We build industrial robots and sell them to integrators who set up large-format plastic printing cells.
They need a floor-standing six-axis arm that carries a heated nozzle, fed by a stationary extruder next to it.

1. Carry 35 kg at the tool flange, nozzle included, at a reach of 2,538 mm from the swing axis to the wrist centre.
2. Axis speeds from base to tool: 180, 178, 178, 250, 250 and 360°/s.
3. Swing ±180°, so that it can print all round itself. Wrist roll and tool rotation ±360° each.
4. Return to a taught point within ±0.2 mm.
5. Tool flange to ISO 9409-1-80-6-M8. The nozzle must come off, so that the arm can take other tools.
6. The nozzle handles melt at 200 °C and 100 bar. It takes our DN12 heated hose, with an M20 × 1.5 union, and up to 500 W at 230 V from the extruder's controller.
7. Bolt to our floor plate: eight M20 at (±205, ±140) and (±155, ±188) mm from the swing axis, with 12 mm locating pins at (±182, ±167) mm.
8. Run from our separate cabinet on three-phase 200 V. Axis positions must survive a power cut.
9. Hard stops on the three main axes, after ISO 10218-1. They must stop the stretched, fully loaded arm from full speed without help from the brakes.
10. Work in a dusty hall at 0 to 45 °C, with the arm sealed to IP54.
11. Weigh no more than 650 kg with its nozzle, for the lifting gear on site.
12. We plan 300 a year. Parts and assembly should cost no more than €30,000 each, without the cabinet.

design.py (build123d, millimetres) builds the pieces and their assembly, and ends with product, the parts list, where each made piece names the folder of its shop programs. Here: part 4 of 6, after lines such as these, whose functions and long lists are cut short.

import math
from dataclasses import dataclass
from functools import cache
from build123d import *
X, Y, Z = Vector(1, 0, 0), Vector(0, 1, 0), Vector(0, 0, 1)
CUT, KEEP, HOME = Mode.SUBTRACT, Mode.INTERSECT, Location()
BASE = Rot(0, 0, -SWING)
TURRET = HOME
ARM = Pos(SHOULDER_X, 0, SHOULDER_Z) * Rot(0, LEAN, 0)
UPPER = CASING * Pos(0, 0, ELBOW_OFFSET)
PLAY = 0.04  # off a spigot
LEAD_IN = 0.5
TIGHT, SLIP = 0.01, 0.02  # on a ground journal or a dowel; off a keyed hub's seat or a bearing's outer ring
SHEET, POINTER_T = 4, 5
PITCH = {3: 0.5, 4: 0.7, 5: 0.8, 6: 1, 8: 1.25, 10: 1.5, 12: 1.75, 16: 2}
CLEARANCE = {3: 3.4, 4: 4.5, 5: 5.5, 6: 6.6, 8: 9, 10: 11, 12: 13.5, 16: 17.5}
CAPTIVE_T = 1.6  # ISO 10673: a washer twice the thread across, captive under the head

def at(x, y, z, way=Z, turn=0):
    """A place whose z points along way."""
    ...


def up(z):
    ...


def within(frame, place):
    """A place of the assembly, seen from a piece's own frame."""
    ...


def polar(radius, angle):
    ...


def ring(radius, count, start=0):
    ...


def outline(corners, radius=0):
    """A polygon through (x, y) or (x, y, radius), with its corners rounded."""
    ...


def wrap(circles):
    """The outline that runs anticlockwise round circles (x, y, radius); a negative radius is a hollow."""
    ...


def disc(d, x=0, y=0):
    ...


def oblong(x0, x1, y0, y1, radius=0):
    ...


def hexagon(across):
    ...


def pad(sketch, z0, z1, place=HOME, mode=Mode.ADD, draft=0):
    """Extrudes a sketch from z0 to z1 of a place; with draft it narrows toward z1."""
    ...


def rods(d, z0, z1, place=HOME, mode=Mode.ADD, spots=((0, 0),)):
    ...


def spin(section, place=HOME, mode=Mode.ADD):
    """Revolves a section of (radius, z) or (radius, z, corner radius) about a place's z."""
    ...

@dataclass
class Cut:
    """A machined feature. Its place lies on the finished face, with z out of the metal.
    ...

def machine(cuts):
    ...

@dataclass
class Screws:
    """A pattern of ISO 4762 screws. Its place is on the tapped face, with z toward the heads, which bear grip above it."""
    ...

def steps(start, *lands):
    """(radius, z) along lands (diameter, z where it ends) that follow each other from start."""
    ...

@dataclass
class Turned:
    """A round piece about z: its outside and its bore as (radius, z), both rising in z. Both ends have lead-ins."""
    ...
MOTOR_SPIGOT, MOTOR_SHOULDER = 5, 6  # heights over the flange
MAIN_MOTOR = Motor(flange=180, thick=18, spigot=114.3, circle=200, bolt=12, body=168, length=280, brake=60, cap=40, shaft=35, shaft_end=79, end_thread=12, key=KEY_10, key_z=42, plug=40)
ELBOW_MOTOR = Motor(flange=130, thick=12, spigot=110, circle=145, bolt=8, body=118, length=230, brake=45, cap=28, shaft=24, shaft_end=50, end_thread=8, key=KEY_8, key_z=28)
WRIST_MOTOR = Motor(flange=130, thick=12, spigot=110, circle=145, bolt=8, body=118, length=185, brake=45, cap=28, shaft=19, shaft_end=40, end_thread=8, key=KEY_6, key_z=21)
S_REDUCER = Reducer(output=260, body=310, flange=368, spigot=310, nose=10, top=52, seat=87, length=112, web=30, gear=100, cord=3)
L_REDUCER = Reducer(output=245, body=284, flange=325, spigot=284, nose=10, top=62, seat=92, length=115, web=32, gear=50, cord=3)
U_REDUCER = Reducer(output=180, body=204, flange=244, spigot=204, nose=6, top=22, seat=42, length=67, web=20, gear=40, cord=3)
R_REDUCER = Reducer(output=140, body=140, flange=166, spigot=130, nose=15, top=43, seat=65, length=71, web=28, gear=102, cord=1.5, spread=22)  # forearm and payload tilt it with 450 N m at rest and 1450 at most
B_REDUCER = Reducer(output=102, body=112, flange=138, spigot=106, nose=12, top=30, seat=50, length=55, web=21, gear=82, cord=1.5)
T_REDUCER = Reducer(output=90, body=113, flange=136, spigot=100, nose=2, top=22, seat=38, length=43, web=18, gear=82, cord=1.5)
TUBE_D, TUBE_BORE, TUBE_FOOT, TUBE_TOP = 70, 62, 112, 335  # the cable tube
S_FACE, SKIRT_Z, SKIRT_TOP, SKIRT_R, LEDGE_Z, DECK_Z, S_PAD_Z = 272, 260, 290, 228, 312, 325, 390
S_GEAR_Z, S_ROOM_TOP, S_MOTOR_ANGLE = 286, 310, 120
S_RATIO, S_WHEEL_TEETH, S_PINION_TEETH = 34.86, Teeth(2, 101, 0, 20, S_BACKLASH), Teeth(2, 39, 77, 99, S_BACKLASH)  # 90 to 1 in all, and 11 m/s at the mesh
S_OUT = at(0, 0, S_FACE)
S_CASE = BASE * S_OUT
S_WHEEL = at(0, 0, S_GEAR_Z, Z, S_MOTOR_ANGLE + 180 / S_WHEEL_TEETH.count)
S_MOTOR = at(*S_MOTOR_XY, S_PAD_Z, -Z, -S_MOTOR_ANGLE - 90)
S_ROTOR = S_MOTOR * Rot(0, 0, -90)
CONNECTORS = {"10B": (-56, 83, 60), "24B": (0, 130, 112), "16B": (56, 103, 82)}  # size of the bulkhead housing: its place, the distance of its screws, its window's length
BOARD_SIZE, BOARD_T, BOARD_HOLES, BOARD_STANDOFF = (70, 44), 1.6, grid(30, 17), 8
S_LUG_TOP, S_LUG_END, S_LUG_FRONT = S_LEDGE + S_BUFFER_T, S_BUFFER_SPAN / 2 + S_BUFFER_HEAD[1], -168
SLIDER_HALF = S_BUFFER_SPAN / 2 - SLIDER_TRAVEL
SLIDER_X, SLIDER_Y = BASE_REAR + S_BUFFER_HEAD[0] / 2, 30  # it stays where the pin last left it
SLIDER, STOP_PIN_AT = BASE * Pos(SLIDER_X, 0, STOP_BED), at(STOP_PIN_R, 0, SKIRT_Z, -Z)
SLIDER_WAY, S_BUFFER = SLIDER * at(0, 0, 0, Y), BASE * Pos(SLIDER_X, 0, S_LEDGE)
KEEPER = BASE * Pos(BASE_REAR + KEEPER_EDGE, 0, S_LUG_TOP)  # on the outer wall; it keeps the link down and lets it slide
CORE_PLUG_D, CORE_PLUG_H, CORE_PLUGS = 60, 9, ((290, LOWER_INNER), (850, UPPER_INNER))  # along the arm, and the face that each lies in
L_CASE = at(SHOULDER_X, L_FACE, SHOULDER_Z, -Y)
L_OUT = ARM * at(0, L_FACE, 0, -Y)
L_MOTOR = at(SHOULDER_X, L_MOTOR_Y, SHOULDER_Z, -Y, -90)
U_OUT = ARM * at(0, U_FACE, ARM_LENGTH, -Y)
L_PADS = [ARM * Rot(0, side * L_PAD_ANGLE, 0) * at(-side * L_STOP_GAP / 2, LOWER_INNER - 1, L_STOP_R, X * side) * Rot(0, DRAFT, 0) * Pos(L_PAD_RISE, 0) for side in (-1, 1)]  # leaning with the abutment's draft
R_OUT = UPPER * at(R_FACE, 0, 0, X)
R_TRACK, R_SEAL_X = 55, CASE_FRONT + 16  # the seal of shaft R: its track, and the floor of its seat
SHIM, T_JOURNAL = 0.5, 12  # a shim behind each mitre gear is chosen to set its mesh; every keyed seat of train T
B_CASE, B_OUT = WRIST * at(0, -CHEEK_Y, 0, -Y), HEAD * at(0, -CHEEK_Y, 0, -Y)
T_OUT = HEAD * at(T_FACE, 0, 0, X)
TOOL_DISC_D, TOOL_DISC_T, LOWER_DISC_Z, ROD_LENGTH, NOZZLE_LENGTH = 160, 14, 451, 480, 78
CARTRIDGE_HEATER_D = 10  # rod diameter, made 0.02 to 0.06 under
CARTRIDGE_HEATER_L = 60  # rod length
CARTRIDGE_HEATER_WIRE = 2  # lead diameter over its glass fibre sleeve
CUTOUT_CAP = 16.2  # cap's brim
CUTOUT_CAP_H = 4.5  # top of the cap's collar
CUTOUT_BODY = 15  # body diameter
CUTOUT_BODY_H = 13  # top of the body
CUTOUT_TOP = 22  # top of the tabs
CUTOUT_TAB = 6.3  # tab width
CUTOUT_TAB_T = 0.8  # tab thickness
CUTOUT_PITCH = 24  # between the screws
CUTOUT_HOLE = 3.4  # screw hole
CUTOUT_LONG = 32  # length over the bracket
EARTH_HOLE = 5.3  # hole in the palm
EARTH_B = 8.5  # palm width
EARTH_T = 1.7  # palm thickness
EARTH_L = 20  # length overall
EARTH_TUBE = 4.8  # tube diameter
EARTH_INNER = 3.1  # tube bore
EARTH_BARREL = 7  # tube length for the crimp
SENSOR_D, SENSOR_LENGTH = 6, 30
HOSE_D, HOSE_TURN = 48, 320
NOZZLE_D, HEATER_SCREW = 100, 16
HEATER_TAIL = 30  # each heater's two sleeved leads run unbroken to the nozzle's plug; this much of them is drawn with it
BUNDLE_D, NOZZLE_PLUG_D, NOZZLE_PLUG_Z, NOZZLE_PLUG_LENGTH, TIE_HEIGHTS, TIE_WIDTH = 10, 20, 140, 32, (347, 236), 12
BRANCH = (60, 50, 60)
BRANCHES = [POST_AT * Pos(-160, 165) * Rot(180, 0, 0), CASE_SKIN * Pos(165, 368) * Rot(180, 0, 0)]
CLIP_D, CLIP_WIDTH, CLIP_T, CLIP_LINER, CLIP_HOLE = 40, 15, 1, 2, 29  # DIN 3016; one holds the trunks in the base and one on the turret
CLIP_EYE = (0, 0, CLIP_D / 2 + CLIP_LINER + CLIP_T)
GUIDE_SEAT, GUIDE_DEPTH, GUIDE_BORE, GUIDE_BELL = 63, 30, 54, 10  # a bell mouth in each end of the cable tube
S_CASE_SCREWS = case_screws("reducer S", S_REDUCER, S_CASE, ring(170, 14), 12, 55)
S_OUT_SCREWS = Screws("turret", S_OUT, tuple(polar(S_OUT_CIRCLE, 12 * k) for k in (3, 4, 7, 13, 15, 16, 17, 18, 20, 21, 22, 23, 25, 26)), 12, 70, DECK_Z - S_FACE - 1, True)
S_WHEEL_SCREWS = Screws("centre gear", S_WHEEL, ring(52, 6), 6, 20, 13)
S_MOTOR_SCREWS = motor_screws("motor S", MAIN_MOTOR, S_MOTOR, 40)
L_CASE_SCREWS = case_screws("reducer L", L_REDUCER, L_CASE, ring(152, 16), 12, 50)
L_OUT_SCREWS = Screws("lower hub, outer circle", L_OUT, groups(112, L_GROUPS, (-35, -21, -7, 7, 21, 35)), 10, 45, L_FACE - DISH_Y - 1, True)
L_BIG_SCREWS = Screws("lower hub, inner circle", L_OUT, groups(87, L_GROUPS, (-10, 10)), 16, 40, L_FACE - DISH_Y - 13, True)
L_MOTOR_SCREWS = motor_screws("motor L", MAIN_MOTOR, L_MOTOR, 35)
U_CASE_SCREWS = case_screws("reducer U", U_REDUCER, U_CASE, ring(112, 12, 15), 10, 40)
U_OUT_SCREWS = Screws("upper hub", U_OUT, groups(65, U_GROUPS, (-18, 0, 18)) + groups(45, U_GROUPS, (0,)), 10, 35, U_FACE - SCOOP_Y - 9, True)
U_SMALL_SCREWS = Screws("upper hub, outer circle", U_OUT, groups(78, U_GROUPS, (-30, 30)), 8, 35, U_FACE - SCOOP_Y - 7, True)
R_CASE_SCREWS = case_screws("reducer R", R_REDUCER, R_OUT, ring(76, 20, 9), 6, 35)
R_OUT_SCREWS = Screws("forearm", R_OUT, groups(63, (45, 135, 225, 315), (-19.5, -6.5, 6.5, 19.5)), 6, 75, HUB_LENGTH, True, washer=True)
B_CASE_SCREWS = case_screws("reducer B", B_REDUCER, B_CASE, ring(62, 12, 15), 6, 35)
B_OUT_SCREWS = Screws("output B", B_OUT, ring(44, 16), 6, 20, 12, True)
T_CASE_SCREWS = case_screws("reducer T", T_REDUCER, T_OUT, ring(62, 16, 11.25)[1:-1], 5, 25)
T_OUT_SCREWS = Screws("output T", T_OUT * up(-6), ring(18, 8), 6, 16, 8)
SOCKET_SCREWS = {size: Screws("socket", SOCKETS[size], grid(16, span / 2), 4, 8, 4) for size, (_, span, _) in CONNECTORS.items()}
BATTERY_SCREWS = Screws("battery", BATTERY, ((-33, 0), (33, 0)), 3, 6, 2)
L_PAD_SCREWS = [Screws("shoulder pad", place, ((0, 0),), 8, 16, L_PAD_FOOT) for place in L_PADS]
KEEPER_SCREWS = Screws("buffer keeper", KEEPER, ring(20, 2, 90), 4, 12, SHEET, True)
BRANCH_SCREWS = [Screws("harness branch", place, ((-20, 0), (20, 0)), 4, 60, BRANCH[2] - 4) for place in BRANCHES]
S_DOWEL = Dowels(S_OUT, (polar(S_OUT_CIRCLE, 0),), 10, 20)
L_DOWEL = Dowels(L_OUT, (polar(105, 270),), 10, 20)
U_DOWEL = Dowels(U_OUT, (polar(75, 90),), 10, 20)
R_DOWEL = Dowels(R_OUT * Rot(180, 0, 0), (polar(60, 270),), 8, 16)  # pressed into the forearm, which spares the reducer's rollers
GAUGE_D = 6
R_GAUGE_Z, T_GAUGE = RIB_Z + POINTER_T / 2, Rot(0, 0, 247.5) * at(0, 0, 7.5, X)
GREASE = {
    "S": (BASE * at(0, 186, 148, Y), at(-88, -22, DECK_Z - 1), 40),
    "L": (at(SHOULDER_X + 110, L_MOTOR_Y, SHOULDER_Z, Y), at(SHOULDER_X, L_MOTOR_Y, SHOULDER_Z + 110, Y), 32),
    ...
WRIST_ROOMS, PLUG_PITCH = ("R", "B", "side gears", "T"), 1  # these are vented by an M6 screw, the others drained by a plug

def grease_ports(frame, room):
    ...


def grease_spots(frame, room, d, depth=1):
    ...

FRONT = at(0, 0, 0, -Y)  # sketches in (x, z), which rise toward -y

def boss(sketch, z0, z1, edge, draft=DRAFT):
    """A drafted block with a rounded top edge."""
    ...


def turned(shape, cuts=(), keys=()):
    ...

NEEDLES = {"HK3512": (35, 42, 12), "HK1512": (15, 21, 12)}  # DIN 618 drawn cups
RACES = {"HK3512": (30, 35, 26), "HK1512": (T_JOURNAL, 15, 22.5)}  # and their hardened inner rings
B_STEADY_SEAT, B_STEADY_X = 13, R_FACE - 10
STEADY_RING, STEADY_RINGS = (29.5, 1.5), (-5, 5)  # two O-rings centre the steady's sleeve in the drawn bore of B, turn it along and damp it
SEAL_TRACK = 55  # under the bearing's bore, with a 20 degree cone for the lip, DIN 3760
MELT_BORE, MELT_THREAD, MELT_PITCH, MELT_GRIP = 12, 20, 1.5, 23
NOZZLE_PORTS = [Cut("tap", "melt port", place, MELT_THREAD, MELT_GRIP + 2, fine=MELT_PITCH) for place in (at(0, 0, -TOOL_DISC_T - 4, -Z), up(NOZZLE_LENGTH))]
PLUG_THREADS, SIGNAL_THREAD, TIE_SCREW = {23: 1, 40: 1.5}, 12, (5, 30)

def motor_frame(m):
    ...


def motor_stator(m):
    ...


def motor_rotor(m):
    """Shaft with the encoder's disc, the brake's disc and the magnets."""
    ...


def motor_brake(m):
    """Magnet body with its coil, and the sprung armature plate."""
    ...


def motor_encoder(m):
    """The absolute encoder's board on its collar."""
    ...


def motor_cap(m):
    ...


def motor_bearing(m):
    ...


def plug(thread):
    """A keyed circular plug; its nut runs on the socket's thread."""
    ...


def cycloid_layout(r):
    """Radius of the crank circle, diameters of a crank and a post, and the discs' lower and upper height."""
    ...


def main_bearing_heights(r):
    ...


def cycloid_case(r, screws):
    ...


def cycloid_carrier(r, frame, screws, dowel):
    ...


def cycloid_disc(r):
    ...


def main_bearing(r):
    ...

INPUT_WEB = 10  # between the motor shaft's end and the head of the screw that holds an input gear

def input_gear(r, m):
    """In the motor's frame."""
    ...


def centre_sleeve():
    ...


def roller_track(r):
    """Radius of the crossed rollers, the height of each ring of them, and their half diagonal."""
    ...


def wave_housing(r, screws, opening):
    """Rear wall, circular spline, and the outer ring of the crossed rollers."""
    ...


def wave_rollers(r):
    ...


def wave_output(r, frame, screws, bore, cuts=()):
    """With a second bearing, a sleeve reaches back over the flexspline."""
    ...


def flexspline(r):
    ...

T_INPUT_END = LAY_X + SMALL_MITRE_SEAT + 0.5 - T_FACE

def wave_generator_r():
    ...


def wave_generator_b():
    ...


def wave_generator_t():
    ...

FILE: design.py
def bearing_ring(size, outer):
    """The outer ring is drawn with the seals, and with the balls as a band in the inner ring's raceway."""
    bore, d, wide = size
    track, land, lip = bore + 0.22 * (d - bore), bore + 0.32 * (d - bore), d - 0.32 * (d - bore)
    if outer:
        balls = (land + 0.06, 0.3 * wide + 0.03), (track + 0.06, 0.7 * wide - 0.03), (land + 0.06, wide - 0.4)
        return turned(Turned(steps(0, (d - SLIP, wide)), steps(0, (lip, 0.4), *balls, (lip, wide)), 0.2))
    return turned(Turned(steps(0, (land, 0.3 * wide), (track, 0.7 * wide), (land, wide)), steps(0, (bore, wide)), 0.3))


def needle_cup(size):
    """The drawn cup, oversize until it is pressed in, with its needles as a band."""
    bore, d, wide = size
    return turned(Turned(steps(0, (d + 4 * TIGHT, wide)), steps(0, (bore + 1, 1.5), (bore + 0.06, wide - 1.5), (bore + 1, wide)), LEAD_IN))


def needle_race(size):
    bore, d, wide = size
    return turned(Turned(steps(0, (d, wide)), steps(0, (bore - TIGHT, wide))))


def shaft_seal(d, outside, w):
    r, h = d / 2, (outside - d) / 2
    case = [(0.93, 0), (1, 0.1), (1, 0.9), (0.93, 1), (0.76, 1), (0.72, 0.28)]
    lip = [(0.3, 0.28), (0.3, 0.95), (0.23, 0.95), (0, 0.75), (0, 0.69), (0.2, 0.28), (0.22, 0)]
    with BuildPart() as seal:
        spin([(r + a * h, b * w) for a, b in case] + [(r + a * w, b * w) for a, b in lip])
    return seal.part


def o_ring(bore, cord):
    with BuildPart() as piece:
        Torus((bore + cord) / 2, cord / 2)
    return piece.part


def circlip(groove, thick, wide, lug):
    """DIN 471, as it sits in its groove."""
    r = groove / 2
    with BuildPart() as clip:
        pad(disc(groove + 1.6 * wide, 0, 0.2 * wide), 0, thick)
        pad(oblong(-6.5, 6.5, -r - lug + 1, -r + 3, 1), 0, thick)
        rods(groove, 0, thick, mode=CUT)
        pad(oblong(-2, 2, -r - lug, 0), 0, thick, mode=CUT)
        rods(2, 0, thick, mode=CUT, spots=((-4.2, -r - 1.6), (4.2, -r - 1.6)))
    return clip.part


def cup_plug(d, deep, wall):
    with BuildPart() as cup:
        spin([(0, -deep), (d / 2, -deep, wall + 0.5), (d / 2, 0), (d / 2 - wall, 0), (d / 2 - wall, wall - deep), (0, wall - deep)])
    return cup.part


GREASE_NIPPLE_D = 6  # thread, major diameter
GREASE_NIPPLE_DEEP = 5.5  # length of the thread
GREASE_NIPPLE_AF = 7  # hexagon, across flats
GREASE_NIPPLE_BODY = 3  # height of the hexagon
GREASE_NIPPLE_ANGLE = 0  # the head's lean from the thread's axis
GREASE_NIPPLE_Z = 3  # height at which the head's axis leaves the thread's
GREASE_NIPPLE_OUT = 0  # along the head's axis to its foot
GREASE_NIPPLE_HEAD = 6.5  # diameter of the head's bead, which the coupler grips


def make_grease_nipple_nipple():
    lean = math.radians(GREASE_NIPPLE_ANGLE)
    along = (math.sin(lean), 0, math.cos(lean))
    with BuildPart() as nipple:
        Cylinder(GREASE_NIPPLE_D / 2, GREASE_NIPPLE_DEEP, align=(Align.CENTER, Align.CENTER, Align.MAX))
        chamfer(nipple.edges().group_by(Axis.Z)[0], 0.6)
        with BuildSketch():
            RegularPolygon(GREASE_NIPPLE_AF / 2, 6, major_radius=False, rotation=30)  # a flat faces +x
        extrude(amount=GREASE_NIPPLE_BODY)
        with BuildSketch(Plane(origin=(0, 0, GREASE_NIPPLE_Z), x_dir=(along[2], 0, -along[0]), z_dir=(0, -1, 0))):  # half the head
            f = GREASE_NIPPLE_OUT
            Polygon((0, 0), (3, 0), (3, f), (2.45, f + 1.4), (2.45, f + 2.8), (GREASE_NIPPLE_HEAD / 2, f + 3.8), (GREASE_NIPPLE_HEAD / 2, f + 4.9), (1.6, f + 7.5), (0, f + 7.5), align=None)
        revolve(axis=Axis((0, 0, GREASE_NIPPLE_Z), along))
        with Locations(Plane(origin=(0, 0, GREASE_NIPPLE_Z), x_dir=(along[2], 0, -along[0]), z_dir=along).offset(GREASE_NIPPLE_OUT + 7.5)):
            Cylinder(1, 1, mode=Mode.SUBTRACT)
            with Locations((0, 0, -0.9)):
                Sphere(0.9)  # the ball that closes it
        with Locations((0, 0, -GREASE_NIPPLE_DEEP)):
            Cylinder(1.25, GREASE_NIPPLE_DEEP + GREASE_NIPPLE_Z, align=(Align.CENTER, Align.CENTER, Align.MIN), mode=Mode.SUBTRACT)
    return nipple.part


def make_cartridge_heater_rod():
    with BuildPart() as rod:
        Cylinder(CARTRIDGE_HEATER_D / 2, CARTRIDGE_HEATER_L, align=(Align.CENTER, Align.CENTER, Align.MIN))
        chamfer(rod.edges().sort_by(Axis.Z)[0], CARTRIDGE_HEATER_D * 0.05)  # the welded end disc
        with Locations((0, 0, CARTRIDGE_HEATER_L)):  # the sheath's open end, which holds the plug
            Cylinder(CARTRIDGE_HEATER_D / 2 - 0.5, 3, align=(Align.CENTER, Align.CENTER, Align.MAX), mode=Mode.SUBTRACT)
    return rod.part


def make_cartridge_heater_end_plug():
    with BuildPart() as plug:
        with Locations((0, 0, CARTRIDGE_HEATER_L - 3)):
            Cylinder(CARTRIDGE_HEATER_D / 2 - 0.5, 2.6, align=(Align.CENTER, Align.CENTER, Align.MIN))
        with Locations((-CARTRIDGE_HEATER_D * 0.2, 0, CARTRIDGE_HEATER_L), (CARTRIDGE_HEATER_D * 0.2, 0, CARTRIDGE_HEATER_L)):
            Cylinder(CARTRIDGE_HEATER_WIRE / 2, 8, mode=Mode.SUBTRACT)
    return plug.part


def make_cartridge_heater_leads():
    with BuildPart() as leads:
        with Locations((-CARTRIDGE_HEATER_D * 0.2, 0, CARTRIDGE_HEATER_L - 3), (CARTRIDGE_HEATER_D * 0.2, 0, CARTRIDGE_HEATER_L - 3)):
            Cylinder(CARTRIDGE_HEATER_WIRE / 2, HEATER_TAIL + 3, align=(Align.CENTER, Align.CENTER, Align.MIN))
    return leads.part


def make_cutout_body():
    with BuildPart() as body:
        with Locations((0, 0, 0.6)):
            Cylinder(CUTOUT_BODY / 2 - 0.4, CUTOUT_BODY_H - 0.6, align=(Align.CENTER, Align.CENTER, Align.MIN))
        with Locations((0, 0, CUTOUT_CAP_H)):
            Cylinder(CUTOUT_BODY / 2, CUTOUT_BODY_H - CUTOUT_CAP_H, align=(Align.CENTER, Align.CENTER, Align.MIN))
        fillet(body.edges().group_by(Axis.Z)[-1], 0.4)
        with Locations((0, 0, CUTOUT_BODY_H)):
            Box(1.6, CUTOUT_BODY - 2, 3, align=(Align.CENTER, Align.CENTER, Align.CENTER))  # the rib between the tabs
    return body.part


def make_cutout_cap():
    with BuildPart() as cap:
        Cylinder(CUTOUT_CAP / 2, 1.5, align=(Align.CENTER, Align.CENTER, Align.MIN))
        fillet(cap.edges().group_by(Axis.Z)[0], 0.5)
        Cylinder(CUTOUT_BODY / 2 + 0.2, CUTOUT_CAP_H, align=(Align.CENTER, Align.CENTER, Align.MIN))  # the collar, crimped on the body
        with Locations((0, 0, 0.6)):
            Cylinder(CUTOUT_BODY / 2 - 0.4, CUTOUT_CAP_H, align=(Align.CENTER, Align.CENTER, Align.MIN), mode=Mode.SUBTRACT)
    return cap.part


def make_cutout_bracket():
    a, b, c = CUTOUT_CAP / 2 + 0.3, CUTOUT_CAP / 2 + 1.1, CUTOUT_LONG / 2
    with BuildPart() as bracket:
        with BuildSketch(Plane.XZ):  # seen from the side: the ring lies on the brim, the ears step down to the surface
            with BuildLine():
                Polyline((-c, 0.1), (-b, 0.1), (-a, 1.5), (a, 1.5), (b, 0.1), (c, 0.1), (c, 0.9), (b + 0.3, 0.9), (a + 0.3, 2.3), (-a - 0.3, 2.3), (-b - 0.3, 0.9), (-c, 0.9), close=True)
            make_face()
        extrude(amount=15, both=True)
        with BuildSketch():
            with BuildSketch(mode=Mode.PRIVATE) as rounds:
                Circle(CUTOUT_CAP / 2 + 1.6)
                with Locations((-CUTOUT_PITCH / 2, 0), (CUTOUT_PITCH / 2, 0)):
                    Circle((CUTOUT_LONG - CUTOUT_PITCH) / 2)
            make_hull(rounds.sketch.edges())
            Circle(CUTOUT_BODY / 2 + 0.35, mode=Mode.SUBTRACT)
            with Locations((-CUTOUT_PITCH / 2, 0), (CUTOUT_PITCH / 2, 0)):
                Circle(CUTOUT_HOLE / 2, mode=Mode.SUBTRACT)
        extrude(amount=5, mode=Mode.INTERSECT)
    return bracket.part


def make_cutout_tabs():
    with BuildPart() as tabs:
        for s in (-1, 1):
            with Locations((s * 3.9, 0, CUTOUT_BODY_H + CUTOUT_TAB_T / 2)):
                Box(5, CUTOUT_TAB, CUTOUT_TAB_T)
            with Locations((s * 3.4, 0, CUTOUT_BODY_H)):
                Cylinder(1.5, 1.5, align=(Align.CENTER, Align.CENTER, Align.MIN))  # rivet
            with Locations((s * (6.4 - CUTOUT_TAB_T / 2), 0, CUTOUT_BODY_H)):
                Box(CUTOUT_TAB_T, CUTOUT_TAB, CUTOUT_TOP - CUTOUT_BODY_H, align=(Align.CENTER, Align.CENTER, Align.MIN))
            with Locations(Location((s * 6, 0, CUTOUT_TOP - 4), (0, 90, 0))):
                Cylinder(0.9, 3, mode=Mode.SUBTRACT)  # the receptacle snaps in this hole
        chamfer(tabs.edges().group_by(Axis.Z)[-1].filter_by(Axis.X), 1)
    return tabs.part


def make_cutout_hood():
    """The ceramic hood that is cemented over the tabs and their welded leads; only the leads' sleeves pass it."""
    with BuildPart() as hood:
        add(boss(disc(CUTOUT_BODY + 3), 8, CUTOUT_TOP + 8, 1, 0))
        rods(CUTOUT_BODY, 8, CUTOUT_TOP + 4, mode=CUT)
        rods(3.5, 8, CUTOUT_TOP + 8, mode=CUT, spots=ring(5.5, 2))
    return hood.part


def make_nozzle_plug():
    """The half with the pins; z = 0 meets the socket."""
    with BuildPart() as body:
        spin(Turned([*steps(-8, (NOZZLE_PLUG_D - 5, 0), (NOZZLE_PLUG_D, NOZZLE_PLUG_LENGTH - 6)), (7, NOZZLE_PLUG_LENGTH)], edge=LEAD_IN).section)
    return body.part


def make_nozzle_socket():
    """The live half, on the hose's own lead, with shrouded contacts."""
    with BuildPart() as body:
        spin(Turned([(5, -NOZZLE_PLUG_LENGTH), *steps(8 - NOZZLE_PLUG_LENGTH, (NOZZLE_PLUG_D - 1, 0))], edge=LEAD_IN).section)
        rods(NOZZLE_PLUG_D - 5, -8, 0, mode=CUT)
    return body.part


def rod_tie(d):
    """A band round a tool rod and what lies against it on +x, with its lock behind the rod."""
    with BuildPart() as band:
        pad(wrap([(0, 0, 6.5), (6 + d / 2, 0, d / 2 + 0.5)]), -TIE_WIDTH / 2, TIE_WIDTH / 2)
        pad(oblong(-9, -5, -4, 4, 1), -TIE_WIDTH / 2, TIE_WIDTH / 2)
        pad(wrap([(0, 0, 6), (6 + d / 2, 0, d / 2)]), -TIE_WIDTH, TIE_WIDTH, mode=CUT)
    return band.part

def make_trunk_clip():
    """The bundle runs along y."""
    with BuildPart() as band:
        pad(disc(2 * CLIP_EYE[2], 0, CLIP_EYE[2]), -CLIP_WIDTH / 2, CLIP_WIDTH / 2, FRONT)
        pad(outline([(0, -CLIP_WIDTH / 2), *[(CLIP_HOLE + 8, side * CLIP_WIDTH / 2, 6) for side in (-1, 1)], (0, CLIP_WIDTH / 2)]), 0, 2 * CLIP_T)
        pad(disc(CLIP_D + 2 * CLIP_LINER, 0, CLIP_EYE[2]), -CLIP_WIDTH, CLIP_WIDTH, FRONT, CUT)
        rods(CLEARANCE[6], 0, 2 * CLIP_T, Pos(CLIP_HOLE, 0), CUT)
    return band.part


def make_trunk_clip_liner():
    half = CLIP_WIDTH / 2 + 1.5
    with BuildPart() as rubber:
        rods(CLIP_D + 2 * CLIP_LINER, -half, half, at(*CLIP_EYE, Y))
        rods(CLIP_D, -half, half, at(*CLIP_EYE, Y), CUT)
    return rubber.part


def make_earth_lug():
    end = EARTH_L - EARTH_B / 2
    with BuildPart() as lug:
        with BuildSketch():
            Circle(EARTH_B / 2)
            with Locations((EARTH_B / 4, 0)):
                Rectangle(EARTH_B / 2 + 0.2, EARTH_B)
            Circle(EARTH_HOLE / 2, mode=Mode.SUBTRACT)
        extrude(amount=EARTH_T)
        with BuildSketch(Plane.YZ.offset(EARTH_B / 2)):  # the flat palm opens into the tube
            with Locations((0, EARTH_T / 2)):
                RectangleRounded(EARTH_B, EARTH_T, 0.2 * EARTH_T)
        with BuildSketch(Plane.YZ.offset(end - EARTH_BARREL)):
            with Locations((0, EARTH_TUBE / 2)):
                RectangleRounded(EARTH_TUBE, EARTH_TUBE, EARTH_TUBE / 2 - 0.02)  # as good as round
        loft()
        with BuildSketch(Plane.YZ.offset(end - EARTH_BARREL)):
            with Locations((0, EARTH_TUBE / 2)):
                Circle(EARTH_TUBE / 2)
        extrude(amount=EARTH_BARREL)
        with BuildSketch(Plane.YZ.offset(end)):
            with Locations((0, EARTH_TUBE / 2)):
                Circle(EARTH_INNER / 2)
        extrude(amount=-EARTH_BARREL, mode=Mode.SUBTRACT)
        with Locations((end - EARTH_BARREL + 1.3, 0, EARTH_TUBE)):
            Cylinder(0.8, EARTH_TUBE, mode=Mode.SUBTRACT)  # to see that the wire is home
    return lug.part


def make_drain_plug():
    with BuildPart() as piece:
        spin(Turned(steps(-8, (10, 0), (14, 3)), edge=0.5).section)
        pad(hexagon(5), -2, 3, mode=CUT)
    return piece.part


NUT_H = 10.8


def make_rod_nut():
    with BuildPart() as nut:
        spin(Turned(steps(0, (20.7, NUT_H)), steps(0, (12, NUT_H)), 0.8).section)
        pad(hexagon(18), 0, NUT_H, mode=KEEP)
    return nut.part


def make_tool_rod():
    return turned(Turned(steps(-ROD_LENGTH, (12, 0)), edge=0.6))


def make_standoff():
    with BuildPart() as piece:
        pad(hexagon(5.5), 0, BOARD_STANDOFF)
        rods(3, -SHEET, 0)
        rods(3, 2, BOARD_STANDOFF, mode=CUT)
    return piece.part


def base_socket(size):
    """A bulkhead housing with its insert and locking lever."""
    _, span, window = CONNECTORS[size]
    with BuildPart() as socket:
        pad(oblong(-22, 22, -span / 2 - 5, span / 2 + 5, 4), 0, 4)
        pad(oblong(-21.5, 21.5, 5 - span / 2, span / 2 - 5, 5), 4, 28)
        pad(oblong(-17, 17, 2 - window / 2, window / 2 - 2, 2), -18, 0)
        pad(oblong(-26, 26, -8, 8, 3), 14, 28)
        rods(CLEARANCE[4], 0, 4, mode=CUT, spots=SOCKET_SCREWS[size].spots)
    return socket.part


def base_plug(size):
    half = CONNECTORS[size][1] / 2 - 5
    with BuildPart() as hood:
        add(boss(oblong(-21.5, 21.5, -half, half, 8), 28, 85, 5, 2))
        spin(Turned(steps(84, (30, 102)), edge=2).section)
    return hood.part


def make_battery():
    with BuildPart() as pack:
        pad(oblong(-38, 38, -10, 10, 4), 0, 2)
        add(boss(oblong(-28, 28, -16, 16, 6), 0, 30, 4, 0))
        rods(CLEARANCE[3], 0, 2, mode=CUT, spots=BATTERY_SCREWS.spots)
    return pack.part


def make_harness_branch():
    x, y, z = BRANCH
    with BuildPart() as block:
        add(boss(oblong(-x / 2, x / 2, -y / 2, y / 2, 4), 0, z, 2, 0))
        machine([BRANCH_SCREWS[0].holes(BRANCHES[0]), BRANCH_SCREWS[0].sunk(BRANCHES[0], 4)])
    return block.part


def set_screw(m, length):
    with BuildPart() as piece:
        spin(Turned(steps(-length, (m, 0)), edge=0.6).section)
        pad(hexagon(m / 2), -3, 0, mode=CUT)
    return piece.part


def make_thermocouple():
    return turned(Turned(steps(-TOOL_DISC_T - 4, (3.5, 0), (SENSOR_D - PLAY, SENSOR_LENGTH))))


def make_hose_fitting():
    """z = 0 seats on the nozzle body; the hose is toward -z."""
    with BuildPart() as fitting:
        spin(Turned(steps(-150, (HOSE_D + 4, -42), (28, 0), (MELT_THREAD, MELT_GRIP)), steps(-150, (HOSE_D, -100), (MELT_BORE, MELT_GRIP)), LEAD_IN).section)
        pad(hexagon(32), -12, 0)
        pad(hexagon(36), -38, -16)
        rods(MELT_BORE, -100, MELT_GRIP, mode=CUT)
    return fitting.part


def make_melt_hose():
    straight, radius, angle = 130, 170, 62
    with BuildPart() as hose:
        with BuildLine(Plane.XZ) as way:
            run = Line((0, -100), (0, -100 - straight))
            bend = JernArc(run @ 1, run % 1, radius, angle)
        with BuildSketch(Plane.XY.offset(-100)):
            Circle(HOSE_D / 2)
            Circle(MELT_BORE / 2, mode=CUT)
        sweep(path=way.line)
        spin(Turned(steps(0, (HOSE_D + 4, 22), (30, 40)), steps(0, (MELT_BORE, 40))).section, Plane(bend @ 1, z_dir=bend % 1).location)
    return hose.part


def make_reducer_s_case():
    return cycloid_case(S_REDUCER, S_CASE_SCREWS)


def make_reducer_s_output():
    return cycloid_carrier(S_REDUCER, S_OUT, [S_OUT_SCREWS], S_DOWEL)


def make_reducer_s_input():
    return centre_sleeve()


def make_reducer_s_disc():
    return cycloid_disc(S_REDUCER)


def make_reducer_s_bearing():
    return main_bearing(S_REDUCER)


def make_o_ring_s():
    return o_ring(*S_REDUCER.o_ring)


def make_shaft_seal_s():
    return shaft_seal(*SEALS["S"])


def make_main_motor_frame():
    return motor_frame(MAIN_MOTOR)


def make_main_motor_rotor():
    return motor_rotor(MAIN_MOTOR)


def make_main_motor_stator():
    return motor_stator(MAIN_MOTOR)


def make_main_motor_brake():
    return motor_brake(MAIN_MOTOR)


def make_main_motor_encoder():
    return motor_encoder(MAIN_MOTOR)


def make_main_motor_cap():
    return motor_cap(MAIN_MOTOR)


def make_main_motor_bearing():
    return motor_bearing(MAIN_MOTOR)


def make_main_power_plug():
    return plug(MAIN_MOTOR.plug)


def make_power_plug():
    return plug(WRIST_MOTOR.plug)


def make_encoder_plug():
    return plug(SIGNAL_THREAD)


def make_shaft_seal_l():
    return shaft_seal(*SEALS["L"])


def make_reducer_l_case():
    return cycloid_case(L_REDUCER, L_CASE_SCREWS)


def make_reducer_l_output():
    return cycloid_carrier(L_REDUCER, L_OUT, [L_OUT_SCREWS, L_BIG_SCREWS], L_DOWEL)


def make_reducer_l_input():
    return input_gear(L_REDUCER, MAIN_MOTOR)


def make_reducer_l_disc():
    return cycloid_disc(L_REDUCER)


def make_reducer_l_bearing():
    return main_bearing(L_REDUCER)


def make_o_ring_l():
    return o_ring(*L_REDUCER.o_ring)


def make_core_plug():
    return cup_plug(CORE_PLUG_D + 0.2, CORE_PLUG_H, 1.5)


def make_shaft_seal_u():
    return shaft_seal(*SEALS["U"])


def make_reducer_u_case():
    return cycloid_case(U_REDUCER, U_CASE_SCREWS)


def make_reducer_u_output():
    return cycloid_carrier(U_REDUCER, U_OUT, [U_OUT_SCREWS, U_SMALL_SCREWS], U_DOWEL)


def make_reducer_u_input():
    return input_gear(U_REDUCER, ELBOW_MOTOR)


def make_reducer_u_disc():
    return cycloid_disc(U_REDUCER)


def make_reducer_u_bearing():
    return main_bearing(U_REDUCER)


def make_o_ring_u():
    return o_ring(*U_REDUCER.o_ring)


def make_elbow_motor_frame():
    return motor_frame(ELBOW_MOTOR)


def make_elbow_motor_rotor():
    return motor_rotor(ELBOW_MOTOR)


def make_elbow_motor_stator():
    return motor_stator(ELBOW_MOTOR)


def make_elbow_motor_brake():
    return motor_brake(ELBOW_MOTOR)


def make_elbow_motor_encoder():
    return motor_encoder(ELBOW_MOTOR)


def make_elbow_motor_cap():
    return motor_cap(ELBOW_MOTOR)


def make_elbow_motor_bearing():
    return motor_bearing(ELBOW_MOTOR)


def make_reducer_r_case():
    with BuildPart() as case:
        add(wave_housing(R_REDUCER, R_CASE_SCREWS, opening=66))
        machine(grease_spots(R_OUT, "R", 11) + grease_ports(R_OUT, "R"))
    return case.part


def make_reducer_r_output():
    return wave_output(R_REDUCER, R_OUT, R_OUT_SCREWS, 42, [R_DOWEL.over(R_OUT), Cut("seat", "steady of shaft B", HOME, 52, B_STEADY_SEAT)])


def make_reducer_r_input():
    return wave_generator_r()


def make_reducer_r_flexspline():
    return flexspline(R_REDUCER)


def make_reducer_r_bearing():
    return wave_rollers(R_REDUCER)


def make_o_ring_r():
    return o_ring(*R_REDUCER.o_ring)


def make_bearing_6810_outer():
    return bearing_ring(BEARINGS["6810"], outer=True)


def make_bearing_6810_inner():
    return bearing_ring(BEARINGS["6810"], outer=False)


def make_circlip_50():
    return circlip(47, 2, 5.1, 6.9)


def make_bearing_6806_outer():
    return bearing_ring(BEARINGS["6806"], outer=True)


def make_bearing_6806_inner():
    return bearing_ring(BEARINGS["6806"], outer=False)


def make_circlip_30():
    return circlip(28.6, 1.5, 3.5, 5)


def make_bearing_6900_outer():
    return bearing_ring(BEARINGS["6900"], outer=True)


def make_bearing_6900_inner():
    return bearing_ring(BEARINGS["6900"], outer=False)


def make_bearing_6901_outer():
    return bearing_ring(BEARINGS["6901"], outer=True)


def make_bearing_6901_inner():
    return bearing_ring(BEARINGS["6901"], outer=False)


def make_end_cap():
    return cup_plug(42.1, 7, 1.2)


def make_wrist_motor_frame():
    return motor_frame(WRIST_MOTOR)


def make_wrist_motor_rotor():
    return motor_rotor(WRIST_MOTOR)


def make_wrist_motor_stator():
    return motor_stator(WRIST_MOTOR)


def make_wrist_motor_brake():
    return motor_brake(WRIST_MOTOR)


def make_wrist_motor_encoder():
    return motor_encoder(WRIST_MOTOR)


def make_wrist_motor_cap():
    return motor_cap(WRIST_MOTOR)


def make_wrist_motor_bearing():
    return motor_bearing(WRIST_MOTOR)


def make_shaft_seal_b():
    return shaft_seal(*SEALS["B"])


def make_bearing_6812_outer():
    return bearing_ring(BEARINGS["6812"], outer=True)


def make_bearing_6812_inner():
    return bearing_ring(BEARINGS["6812"], outer=False)


def make_reducer_b_case():
    return wave_housing(B_REDUCER, B_CASE_SCREWS, opening=46)


def make_reducer_b_output():
    return wave_output(B_REDUCER, B_OUT, B_OUT_SCREWS, 0)


def make_reducer_b_input():
    return wave_generator_b()


def make_reducer_b_flexspline():
    return flexspline(B_REDUCER)


def make_reducer_b_bearing():
    return wave_rollers(B_REDUCER)


def make_o_ring_b():
    return o_ring(*B_REDUCER.o_ring)


def make_reducer_t_case():
    with BuildPart() as case:
        add(wave_housing(T_REDUCER, T_CASE_SCREWS, opening=46))
        pad(oblong(-7, 7, -19, 6, 2), 52, 76, T_GAUGE)  # zero block
        rods(GAUGE_D, 52, 76, T_GAUGE, CUT)
    return case.part


def make_reducer_t_output():
    return wave_output(T_REDUCER, T_OUT, T_OUT_SCREWS, 0, [Cut("seat", "flange seat", HOME, 50, 6)])


def make_reducer_t_input():
    return wave_generator_t()


def make_reducer_t_flexspline():
    return flexspline(T_REDUCER)


def make_reducer_t_bearing():
    return wave_rollers(T_REDUCER)


def make_o_ring_t():
    return o_ring(*T_REDUCER.o_ring)


# ---------------------------------------------------------------- assembly

BLUE, BLACK, BRIGHT, YELLOW_ZINC = "#1673d6 paint", "black paint", "bright steel", "#c8a85a zinc steel"
IRON, LIGHT_ALLOY, GEAR_STEEL, SHEET_STEEL = "ductile iron", "aluminium A356", "case-hardening steel 16MnCr5", "mild steel S235"
MADE = {
    (IRON, BLUE): ("Base", "Turret", "Lower arm"),
    (LIGHT_ALLOY, BLUE): ("Casing", "Upper arm", "Forearm", "Wrist head"),
    (GEAR_STEEL, BRIGHT): ("S pinion", "Centre gear", "R pinion", "R wheel", "B pinion", "B wheel", "Drive idler"),
    (GEAR_STEEL, "grey steel"): ("T pinion", "T wheel", "Side gear", "Idler gear"),
    ("steel C45", BRIGHT): ("R shaft", "Cross shaft", "Trunnion", "Bevel cartridge", "Idler pin", "Idler stud", "Cable tube"),
    ("alloy steel 42CrMo4", "blackened steel"): ("Stop slider",),
    ("alloy steel 42CrMo4", BLUE): ("Stop pin",),
    ("stainless steel 304", BLUE): ("Swing buffer",),
    (SHEET_STEEL, "blackened steel"): ("Shoulder pad", "Elbow buffer"),
    ("structural steel S355", BRIGHT): ("B shaft tube", "B shaft end", "B shaft collar", "B shaft flange", "B shaft nose", "T shaft tube", "T shaft end", "T shaft middle", "T shaft tail"),
    ("aluminium 6061-T6", BLUE): ("Wrist cover", "Gear cover"),
    ("aluminium 6061-T6", "aluminium"): ("Upper disc", "Steady sleeve"),
    ("stainless steel 303", "stainless steel"): ("Lower disc", "Nozzle body"),
    ("brass C360", "brass"): ("Nozzle tip",),
    ("steel C45", YELLOW_ZINC): ("Tool flange",),
    (SHEET_STEEL, YELLOW_ZINC): ("Turret dog",),
    (SHEET_STEEL, "zinc steel"): ("Forearm dog",),
    (SHEET_STEEL, BLUE): ("Connector box", "Box flange", "Box frame", "Connector plate", "Battery hatch", "Flange pointer", "Buffer keeper"),
    ("structural steel S355", BLUE): ("Zero pointer",),
    ("structural steel S355", BLACK): ("Harness fence", "Harness post"),
    (SHEET_STEEL, BLACK): ("Lower harness plate", "Upper harness plate", "Elbow guard", "Turret bracket"),
    ("steel DC01", "zinc steel"): ("Saddle clamp",),
    ("aluminium 5052-H32", "aluminium"): ("Rating plate", "Type plate"),
    ("rubber NBR", "black rubber"): ("Cover gasket", "Plate gasket", "Hatch gasket"),
    ("acetal (POM)", "white plastic"): ("Cable guide",),
    ("FR4", "green plastic"): ("Battery board",),
}
pieces = {name: {"folder": name.lower().replace(" ", "_"), "material": material, "finish": finish} for (material, finish), names in MADE.items() for name in names}
places, bodies, joins, order, joints, couples, loops, drives, cables = {}, {}, [], [], [], [], [], [], []


def point(place, x=0, y=0, z=0):
    return [round(c, 4) for c in (place * Pos(x, y, z)).position]


def way(place, x=0, y=0, z=1):
    return [round(c, 8) for c in ((place * Pos(x, y, z)).position - place.position).normalized()]


def thread(male, d, place, z0, z1, pitch=0):
    return {"male": male, "d": d, "pitch": pitch or PITCH[d], "from": point(place, z=z0), "to": point(place, z=z1)}


def tapped_for(frame, *patterns):
    return [thread(False, s.m, within(frame, s.place) * Pos(x, y), 0, -s.reach) for s in patterns for x, y in s.spots]


def buy(name, what, material, finish, grams, threads=()):
    pieces[name] = {"bought": what, "material": material, "finish": finish, "grams": grams, **({"threads": threads} if threads else {})}


def fit(name, body, *spots):
    """Sets copies of a piece on a body, and gives their names."""
    had = places.setdefault(name, [])
    copies = [f"{name}-{len(had) + k + 1}" for k in range(len(spots))]
    had += spots
    bodies.setdefault(body, []).extend(copies)
    return copies


def copies_of(piece, name):
    return [place * piece for place in places[name]]


def put(copies, direction=None, travel=60):
    return {"put": copies, **({"from": direction, "travel": travel} if direction else {})}


def group(name, stages, direction, travel):
    return [{"group": name, "steps": stages}, put([f"@{name}"], direction, travel)]


def screw(pattern, body):
    """Class 10.9; those in shaft ends, gears and sheet metal go in with thread locker.
    On and in cast aluminium they are tightened only to 3 kN (M4), 5 kN (M5), 8 kN (M6) and 15 kN (M8), which leaves 110 MPa under a washer.
    The M10 of reducer U are tightened to 24 kN, which their threads in the casing bear."""
    m, length = pattern.m, pattern.length
    name = f"{'Washer screw' if pattern.washer else 'Painted screw' if pattern.painted else 'Screw'} M{m}x{length}"
    if pattern.washer:
        buy(name, f"socket cap screw M{m} x {length} with captive washer {2 * m} x {CAPTIVE_T}, ISO 10644, class 10.9", "steel", BLUE, round(m * m * (length + 3 * m) * 0.0056), [thread(True, m, HOME, 0, CAPTIVE_T - length)])
    else:
        pieces[name] = {"bought": f"ISO4762 M{m}x{length}", "finish": BLUE if pattern.painted else "zinc steel"}
    return put(fit(name, body, *pattern.places()), way(pattern.place), pattern.length + 5)


def join(copies, other, how="press"):
    joins.extend([copy, other, how] for copy in copies)
    return copies


def dowel(pins, body, into):
    size, (*locating, clocking), copies = f"{pins.d}x{pins.length}", pins.places(), []
    if locating:
        pieces[f"Dowel {size}"] = {"bought": f"ISO2338 {size}"}
        copies += fit(f"Dowel {size}", body, *locating)
    buy(f"Diamond pin {size}", f"diamond dowel pin {pins.d} x {pins.length}, hardened, shank p6, head {pins.d - PLAY:g}", "steel", "ground steel", round(pins.d**2 * pins.length * 0.0047, 1))
    copies += fit(f"Diamond pin {size}", body, clocking)
    return put(join(copies, into), way(pins.place), pins.length)


def keyed(keys, shaft, place, body):
    key = keys[0][0]
    name = f"Key {key.w}x{key.h}x{key.length}"
    buy(name, f"parallel key DIN6885 {key.form} {key.w} x {key.h} x {key.length}, steel C45", "steel C45", BRIGHT, round(key.w * key.h * key.length * 0.0074, 1))
    return put(join(fit(name, body, *[place * k.seat(d, z) for k, d, z in keys]), shaft), way(place, 1, 0, 0), key.h)


WASHERS = {4: (4.3, 15, 1.5), 8: (8.4, 24, 3), 12: (13.5, 44, 4)}


def washer(m, place, body):
    bore, d, thick = WASHERS[m]
    buy(f"End washer M{m}", f"large washer {bore} x {d} x {thick}", "zinc steel", "zinc steel", round((d * d - bore * bore) * thick * 0.0062, 1))
    return put(fit(f"End washer M{m}", body, place), way(place), 20)


def end_screw(m, length, place, body):
    return [washer(m, place, body), screw(Screws("", place, ((0, 0),), m, length, WASHERS[m][2]), body)]


SHIMS = {"Small": (T_JOURNAL + 0.1, 18, SHIM), "Large": (30.1, 36, SHIM)}


def shim(size, apex, z, body):
    """A large mitre gear has one at each end, and together they fill the seat up to its circlip."""
    bore, d, thick = SHIMS[size]
    buy(f"{size} mesh shim", f"shim ring {bore:.0f} x {d} x {thick}, steel, from a set of 0.2 to 0.8", "steel", BRIGHT, round((d * d - bore * bore) * thick * 0.0062, 1))
    return fit(f"{size} mesh shim", body, apex * up(z))


BEARINGS = {"6900": (10, 22, 6), "6901": (12, 24, 6), "6704": (20, 27, 4), "6806": (30, 42, 7), "6808": (40, 52, 7), "6810": (50, 65, 7), "6812": (60, 78, 10)}


def bearing(code, place, outer_body, housing, inner_body, shaft):
    """The inner ring is pressed on. The outer one is bonded into a housing with retaining compound; with none named, it slides in its seat."""
    bore, d, wide = BEARINGS[code]
    for part, share in (("outer", 0.0028), ("inner", 0.0014)):
        buy(f"Bearing {code} {part}", f"sealed ball bearing {code}-2RS, {bore} x {d} x {wide}", "bearing steel", "ground steel", round((d * d - bore * bore) * wide * share, 1))
    outer = fit(f"Bearing {code} outer", outer_body, place)
    return (join(outer, housing, "glue") if housing else outer) + join(fit(f"Bearing {code} inner", inner_body, place), shaft)


def idler_on_pin(wheel, wheel_body, axle, axle_body, place):
    """The pin stands on the anvil. Each bearing is pressed on by its own inner ring, and the gear is slipped on between the two."""
    first, second = (bearing("6900", place * up(z), wheel_body, wheel[0], axle_body, axle[0]) for z in (0, 8))
    return [put(axle), *[put(copies, way(place)) for copies in (first, wheel, second)]]


for code, (bore, d, wide) in NEEDLES.items():
    seat, _, long = RACES[code]
    title = f"drawn cup needle bearing {code}, {bore} x {d} x {wide}, with inner ring IR {seat} x {bore} x {long}"
    buy(f"Needle cup {code}", title, "bearing steel", "ground steel", round((d * d - bore * bore) * wide * 0.0042))
    buy(f"Needle ring {code}", title, "bearing steel", "ground steel", round((bore * bore - seat * seat) * long * 0.0061))

SEALS = {"S": (70, 90, 10), "L": (50, 72, 8), "U": (40, 62, 7), "B": (SEAL_TRACK, 72, 7), "R drive": (R_TRACK, 63, 5), "B drive": (35, 42, 4), "T drive": (15, 21, 3)}


def seal(axis, place, body, housing):
    d, outside, wide = SEALS[axis]
    compound = "FKM" if axis in ("L", "U") else "NBR"  # these two lips run at motor speed, 11 and 9 m/s
    buy(f"Shaft seal {axis}", f"rotary shaft seal {d} x {outside} x {wide}, type {'A' if wide > 5 else 'G'}, {compound.lower()}", f"rubber {compound}", "black rubber", round((outside**2 - d * d) * wide * 0.0017))
    return join(fit(f"Shaft seal {axis}", body, place), housing)


def greased(room, body, inlet_body=None):
    inlet, outlet, _ = GREASE[room]
    nipple = put(fit("Grease nipple", inlet_body or body, inlet), way(inlet), 20)
    return [nipple, screw(Screws("vent", outlet, ((0, 0),), 6, 6, 0, True), body) if room in WRIST_ROOMS else put(fit("Drain plug", body, outlet), way(outlet), 20)]


def hinge(name, on, moves, place, span=None):
    joints.append({"name": name, "type": "hinge", "on": on, "moves": moves, "at": point(place), "axis": way(place), **({"range": span} if span else {})})


def follows(name, on, place, drive, ratio, between, **more):
    hinge(name, on, name, place)
    couples.append({"follows": name, "drive": drive, "ratio": ratio, "between": between, **more})


MOTORS = {
    "Main": (MAIN_MOTOR, "AC servo motor 200 V 4.5 kW, 28.6 N m, 4200 rpm, with shaft seal, 24 V brake of 43 N m and absolute encoder", 23000),
    "Elbow": (ELBOW_MOTOR, "AC servo motor 200 V 1.8 kW, 11.5 N m, 4500 rpm, with shaft seal, 24 V brake of 19 N m and absolute encoder", 10000),
    "Wrist": (WRIST_MOTOR, "AC servo motor 200 V 0.8 kW, 3.8 N m, 4500 rpm, with shaft seal, 24 V brake of 4.5 N m and absolute encoder", 7000),
}
for size, (m, title, grams) in MOTORS.items():
    buy(f"{size} motor frame", title, "aluminium", BLACK, round(0.2 * grams), [thread(True, m.plug, m.power_socket, 0, 10, PLUG_THREADS[m.plug])])
    buy(f"{size} motor screw", title, "steel", "zinc steel", 6)
    buy(f"{size} motor stator", title, "electrical steel", "copper", round(0.4 * grams))
    buy(f"{size} motor rotor", title, "steel", BRIGHT, round(0.26 * grams), [thread(False, m.end_thread, up(m.shaft_end), 0, -2 * m.end_thread)])
    buy(f"{size} motor brake", title, "steel", "blackened steel", round(0.11 * grams))
    buy(f"{size} motor bearing", title, "bearing steel", "ground steel", 4 * m.shaft)
    buy(f"{size} motor encoder", title, "FR4", "green plastic", 60)
    buy(f"{size} motor cap", title, "aluminium", BLACK, round(0.014 * grams), [thread(True, SIGNAL_THREAD, m.signal_socket, 0, 8, 1)])

# Reducers and mitre gears are made to the robot maker's order: hole patterns, shaft ends, tooth counts and the second bearing of R are no stock sizes.
REDUCERS = {  # sizes; what it is; grams of case, output, input, a bearing and a disc or the flexspline; the screws that go into its output
    "S": (S_REDUCER, f"hollow cycloidal reducer of the 200C class, {S_RATIO} to 1, 1960 N m", (21000, 16500, 3400, 900, 6400), tapped_for(S_OUT, S_OUT_SCREWS)),
    "L": (L_REDUCER, "cycloidal reducer of the 320E class, 141 to 1, 3130 N m", (14000, 16500, 680, 700, 5900), tapped_for(L_OUT, L_OUT_SCREWS, L_BIG_SCREWS)),
    "U": (U_REDUCER, "cycloidal reducer of the 110E class, 141 to 1, 1080 N m", (4700, 6500, 350, 200, 2000), tapped_for(U_OUT, U_OUT_SCREWS, U_SMALL_SCREWS)),
    "R": (R_REDUCER, "hollow strain wave reducer 40, 50 to 1, 178 N m, on two crossed roller rings that bear 850 N m of tilt each", (2900, 3050, 650, 150, 145), tapped_for(R_OUT, R_OUT_SCREWS)),
    "B": (B_REDUCER, "strain wave reducer 32 with input shaft, 80 to 1, 153 N m", (2150, 1200, 820, 58, 90), tapped_for(B_OUT, B_OUT_SCREWS)),
    "T": (T_REDUCER, "flat strain wave reducer 32 with input shaft, 50 to 1, 99 N m", (1950, 730, 520, 110, 72), tapped_for(T_OUT, T_OUT_SCREWS)),
}
INPUT_THREADS = {"S": tapped_for(S_WHEEL * up(S_FACE - S_GEAR_Z), S_WHEEL_SCREWS), "T": [thread(False, 4, up(T_INPUT_END), 0, 9)]}
for axis, (r, title, grams, holes) in REDUCERS.items():
    buy(f"Reducer {axis} case", title, "alloy steel", BLUE, grams[0], [thread(False, 6, port.place, 0, -port.depth) for port in grease_ports(R_OUT, "R") if axis == "R"])
    buy(f"Reducer {axis} output", title, "alloy steel", BLUE if axis == "R" else "grey steel", grams[1], holes)
    buy(f"Reducer {axis} input", title, "alloy steel", BRIGHT, grams[2], INPUT_THREADS.get(axis))
    buy(f"Reducer {axis} bearing", title, "bearing steel", "ground steel", grams[3])
    buy(f"Reducer {axis} {'disc' if axis in 'SLU' else 'flexspline'}", title, "alloy steel", BRIGHT, grams[4])
    pieces[f"O-ring {axis}"] = {"bought": f"ORING {r.o_ring[0]}x{r.cord}"}

buy("Large mitre gear", "hardened mitre bevel gear, module 2, 34 teeth, keyed bore 30", "alloy steel", "blackened steel", 230)
buy("Small mitre gear", "hardened mitre bevel gear, module 1.5, 20 teeth, keyed bore 12", "alloy steel", "blackened steel", 38)
buy("Circlip 30", "shaft circlip DIN 471 30 x 1.5, groove 28.6 x 1.6", "spring steel", "blackened spring steel", 3.2)
buy("Circlip 50", "shaft circlip DIN 471 50 x 2, groove 47 x 2.15", "spring steel", "blackened spring steel", 10)
buy("Core plug", "cup plug DIN 443 60", "zinc steel", BLUE, 45)
buy("End cap", "sealing end cap 42 x 7", "zinc steel", BLUE, 18)
pieces["Steady O-ring"] = {"bought": f"ORING {STEADY_RING[0]}x{STEADY_RING[1]}"}
buy("Grease nipple", "grease nipple M6, DIN 71412 A, straight", "zinc steel", "zinc steel", 3.1, [thread(True, 6, HOME, 0, -5.5)])
buy("Drain plug", "screw plug DIN908 M10x1, steel, hexagon socket 5", SHEET_STEEL, "zinc steel", 7.3, [thread(True, 10, HOME, 0, -8, PLUG_PITCH)])
for name, m, amps, grams in (("Main power plug", MAIN_MOTOR, 75, 260), ("Power plug", WRIST_MOTOR, 30, 60)):
    buy(name, f"keyed circular motor plug M{m.plug}, 6 poles, 630 V {amps} A", "zinc", "black plastic", grams, [thread(False, m.plug, HOME, 0, 11, PLUG_THREADS[m.plug])])
buy("Encoder plug", "keyed circular plug M12, 8 poles, 30 V 2 A", "zinc", "black plastic", 20, [thread(False, SIGNAL_THREAD, HOME, 0, 11, 1)])
for size, insert, grams in (("24B", "6 poles and earth, 830 V 100 A", 380), ("16B", "6 poles 690 V 40 A, 12 poles 400 V 16 A, 12 poles 250 V 10 A and earth", 240), ("10B", "42 poles and screen, 250 V 10 A", 170)):
    for half in ("socket", "plug"):
        buy(f"Base {half} {size}", f"heavy-duty connector {size} with locking lever, {insert}", "aluminium", "grey paint", grams)
buy("Battery", "lithium battery pack 3.6 V 5 Ah with fuse, fixing lugs and plug", "plastic", "white plastic", 60)
buy("Standoff", "hexagon standoff M3 x 8, male and female", "brass", "brass", 1.5, [thread(True, 3, HOME, 0, -SHEET), thread(False, 3, HOME, BOARD_STANDOFF, 2)])
buy("Harness branch", "moulded harness junction connector with potted crimp splices, 630 V 100 A", "plastic", "black plastic", 220)
for name, material, finish, grams in (("Trunk clip", "zinc steel", "zinc steel", 24), ("Trunk clip liner", "rubber EPDM", "black rubber", 5)):
    buy(name, f"rubber-lined P-clip DIN 3016 {CLIP_D} x {CLIP_WIDTH}", material, finish, grams)
HEATER_PARTS = {"rod": ("stainless steel 304", "stainless steel 304", 19.8), "end plug": ("ceramic", "white ceramic", 0.46), "leads": ("copper", "white fibre sleeve", 2.3)}
for part, details in HEATER_PARTS.items():
    buy(f"Cartridge heater {part}", "cartridge heater 10 x 60, 230 V 200 W, with sleeved leads 1.5 m long", *details)

CUTOUT_PARTS = {"body": ("steatite ceramic", "white ceramic", 4.2), "cap": ("aluminium", "aluminium", 0.8), "bracket": ("stainless steel", "stainless steel", 1.5), "tabs": ("nickel-plated steel", "nickel", 1.4), "hood": ("steatite ceramic", "white ceramic", 6)}
for part, details in CUTOUT_PARTS.items():
    buy(f"Cutout {part}", "ceramic bimetal disc thermostat, 220 C, opens when hot, 10 A, hooded, with sleeved leads", *details)
for half in ("plug", "socket"):
    buy(f"Nozzle {half}", "keyed touch-proof connector pair with cord grips, 6 poles and leading earth, 250 V 10 A", "PA6", "white plastic", 14)
buy("Lead tie", "coated stainless cable tie 12 x 100", "stainless steel 304", "#e8b83c plastic", 4)
buy("Plug tie", "coated stainless cable tie 12 x 150", "stainless steel 304", "#e8b83c plastic", 6)
buy("Earth lug", "bare ring terminal 4 mm2, M5, nickel-plated, rated 340 C", "copper, nickel-plated", "nickel", 1.5)
buy("Thermocouple", "thermocouple probe type J, 6 x 30", "stainless steel 304", "stainless steel", 7)
buy("Melt hose", "heated melt hose DN12, 230 V 400 W, 250 bar, with swivel unions", "PTFE and steel braid", "#2b2220 plastic", 600)
buy("Hose fitting", "heated melt hose DN12, 230 V 400 W, 250 bar, with swivel unions", "steel", "blackened steel", 550, [thread(True, MELT_THREAD, HOME, 0, MELT_GRIP, MELT_PITCH)])
pieces["Tool rod"] = {"bought": f"ROD M12x{ROD_LENGTH}"}  # class 8.8
pieces["Set screw"] = {"bought": f"ISO4026 M5x{HEATER_SCREW}"}
pieces["Rod nut"] = {"bought": "ISO4032 M12"}
pieces["Nozzle tip"]["threads"] = [thread(True, MELT_THREAD, HOME, -3, -MELT_GRIP, MELT_PITCH)]
pieces["Nozzle body"]["threads"] = [thread(False, MELT_THREAD, port.place, 0, -port.depth, MELT_PITCH) for port in NOZZLE_PORTS]
OVER = Rot(180, 0, 0)
PLUG_ENDS, plugging = {}, []


def motor(axis, size, place, body, rotor_place=None):
    """Gives the motor's copies, frame and rotor first."""
    m, name = MOTORS[size][0], f"{size} motor"
    copies = fit(f"{name} frame", body, place) + fit(f"{name} rotor", f"{axis} rotor", rotor_place or place)
    for part in ("stator", "brake", "encoder", "cap"):
        copies += fit(f"{name} {part}", body, place)
    return copies + fit(f"{name} screw", body, *[place * seat for seat in m.tie_screws]) + fit(f"{name} bearing", body, place * up(m.frame_end), place * up(-m.bearing[2] - 6))


def drive(axis, size, place, body, screws, rating, pinion_gear=None, rotor_place=None):
    """The steps that key a motor and mount it; its plugs wait for the harness."""
    m, rotor, shaft = MOTORS[size][0], f"{axis} rotor", rotor_place or place
    copies = motor(axis, size, place, body, rotor_place)
    drives.append({"joint": axis, "by": [copies[2], copies[1]], "brake": True, **rating})
    stages = [put(copies), keyed([(m.key, m.shaft, m.key_z)], copies[1], shaft, rotor)]
    if pinion_gear:
        stages += [put(fit(pinion_gear, rotor, shaft * up(MOTOR_SHOULDER)), way(place), m.shaft_end), *end_screw(m.end_thread, 25 if m.end_thread > 8 else 16, shaft * up(m.shaft_end + 1), rotor)]
    PLUG_ENDS[axis] = place * m.power_socket * up(m.plug + 22), place * m.signal_socket * up(SIGNAL_THREAD + 22)
    plugging.extend(put(fit(name, body, place * socket), way(place * socket), 14) for name, socket in (("Main power plug" if size == "Main" else "Power plug", m.power_socket), ("Encoder plug", m.signal_socket)))
    return [*group(f"motor {axis}", stages, way(place, z=-1), 120), screw(screws, body)]


def reducer(axis, case_at, case_body, out_at, out_body, in_at, in_body):
    """The steps that lay a reducer ready with its O-ring."""
    r, name = REDUCERS[axis][0], f"Reducer {axis}"
    copies = fit(f"{name} case", case_body, case_at) + fit(f"{name} output", out_body, out_at) + fit(f"{name} input", in_body, in_at)
    if axis in "SLU":
        *_, low, high = cycloid_layout(r)
        copies += fit(f"{name} disc", out_body, out_at * up(low + 0.5), out_at * up((low + high) / 2 + 0.5))
        copies += fit(f"{name} bearing", case_body, *[case_at * up(z) for z in main_bearing_heights(r)])
    else:
        copies += fit(f"{name} flexspline", out_body, out_at) + fit(f"{name} bearing", case_body, *[case_at * up(z) for z in roller_track(r)[1]])
    return [put(copies), put(fit(f"O-ring {axis}", case_body, case_at * up(r.o_ring_z)), way(case_at, z=-1), 20)]


# Base, axis S
UP, NEAR, FAR, AHEAD, BACK = [0, 0, 1], [0, -1, 0], [0, 1, 0], way(UPPER, 1, 0, 0), way(UPPER, -1, 0, 0)
order += [put(fit("Base", "base", BASE)), put(join(fit("Cable tube", "base", BASE), "Base-1"), UP)]
order += [
    put(fit("Stop slider", "swing stop", SLIDER * Pos(0, SLIDER_Y)), way(SLIDER_WAY), S_LUG_END + SLIDER_HALF),
    put(fit("Swing buffer", "base", S_BUFFER), UP),
    put(fit("Buffer keeper", "base", KEEPER), UP),
    screw(KEEPER_SCREWS, "base"),
]
order += group("reducer S", reducer("S", S_CASE, "base", S_OUT, "turret", S_WHEEL * up(S_FACE - S_GEAR_Z), "S input"), UP, 200)
order += [screw(S_CASE_SCREWS, "base"), put(fit("Centre gear", "S input", S_WHEEL), UP), screw(S_WHEEL_SCREWS, "S input"), dowel(S_DOWEL, "turret", "Reducer S output-1")]
order += group("turret", [
    put(fit("Turret", "turret", TURRET)),
    put(seal("S", up(S_ROOM_TOP + 10) * OVER, "turret", "Turret-1"), [0, 0, -1], 70),
    put(join(fit("Stop pin", "turret", STOP_PIN_AT), "Turret-1"), [0, 0, -1]),
], UP, 100)
order += [screw(S_OUT_SCREWS, "turret"), *greased("S", "turret", "base")]
lower_guide, upper_guide = (join(join(fit("Cable guide", "base", mouth), "Cable tube-1"), "Cable tube-1", "snap") for mouth in (at(0, 0, TUBE_FOOT, -Z), up(TUBE_TOP)))
order += [put(lower_guide, [0, 0, -1], GUIDE_DEPTH + 5), {"put": upper_guide, "path": [[0, 0, GUIDE_DEPTH + 3], point(TURRET, *polar(300, 210))]}]  # the upper one comes in under the rear stop lug
order += drive("S", "Main", S_MOTOR, "turret", S_MOTOR_SCREWS, {"rated": 1960, "peak": 4900, "speed": 180}, "S pinion", S_ROTOR)

# Axis L and the lower arm
order += [put(seal("L", L_MOTOR * up(10), "turret", "Turret-1"), FAR)]
order += group("reducer L", reducer("L", L_CASE, "turret", L_OUT, "lower arm", L_MOTOR, "L rotor"), NEAR, 150)
order += [screw(L_CASE_SCREWS, "turret"), *drive("L", "Main", L_MOTOR, "turret", L_MOTOR_SCREWS, {"rated": 3130, "peak": 7800, "speed": 178})]
order += [screw(Screws("", L_MOTOR * up(MAIN_MOTOR.shaft_end), ((0, 0),), 12, 30, INPUT_WEB), "L rotor"), *greased("L", "turret"), dowel(L_DOWEL, "lower arm", "Reducer L output-1")]
order += group("lower arm", [
    put(fit("Lower arm", "lower arm", ARM)),
    put(join(fit("Core plug", "lower arm", *[ARM * at(0, y - 1, z, Y) for z, y in CORE_PLUGS]), "Lower arm-1"), FAR),
    *[put(fit("Shoulder pad", "lower arm", place * OVER), way(place)) for place in L_PADS],
    *[screw(screws, "lower arm") for screws in L_PAD_SCREWS],
], NEAR, 100)
order += [screw(L_OUT_SCREWS, "lower arm"), screw(L_BIG_SCREWS, "lower arm")]
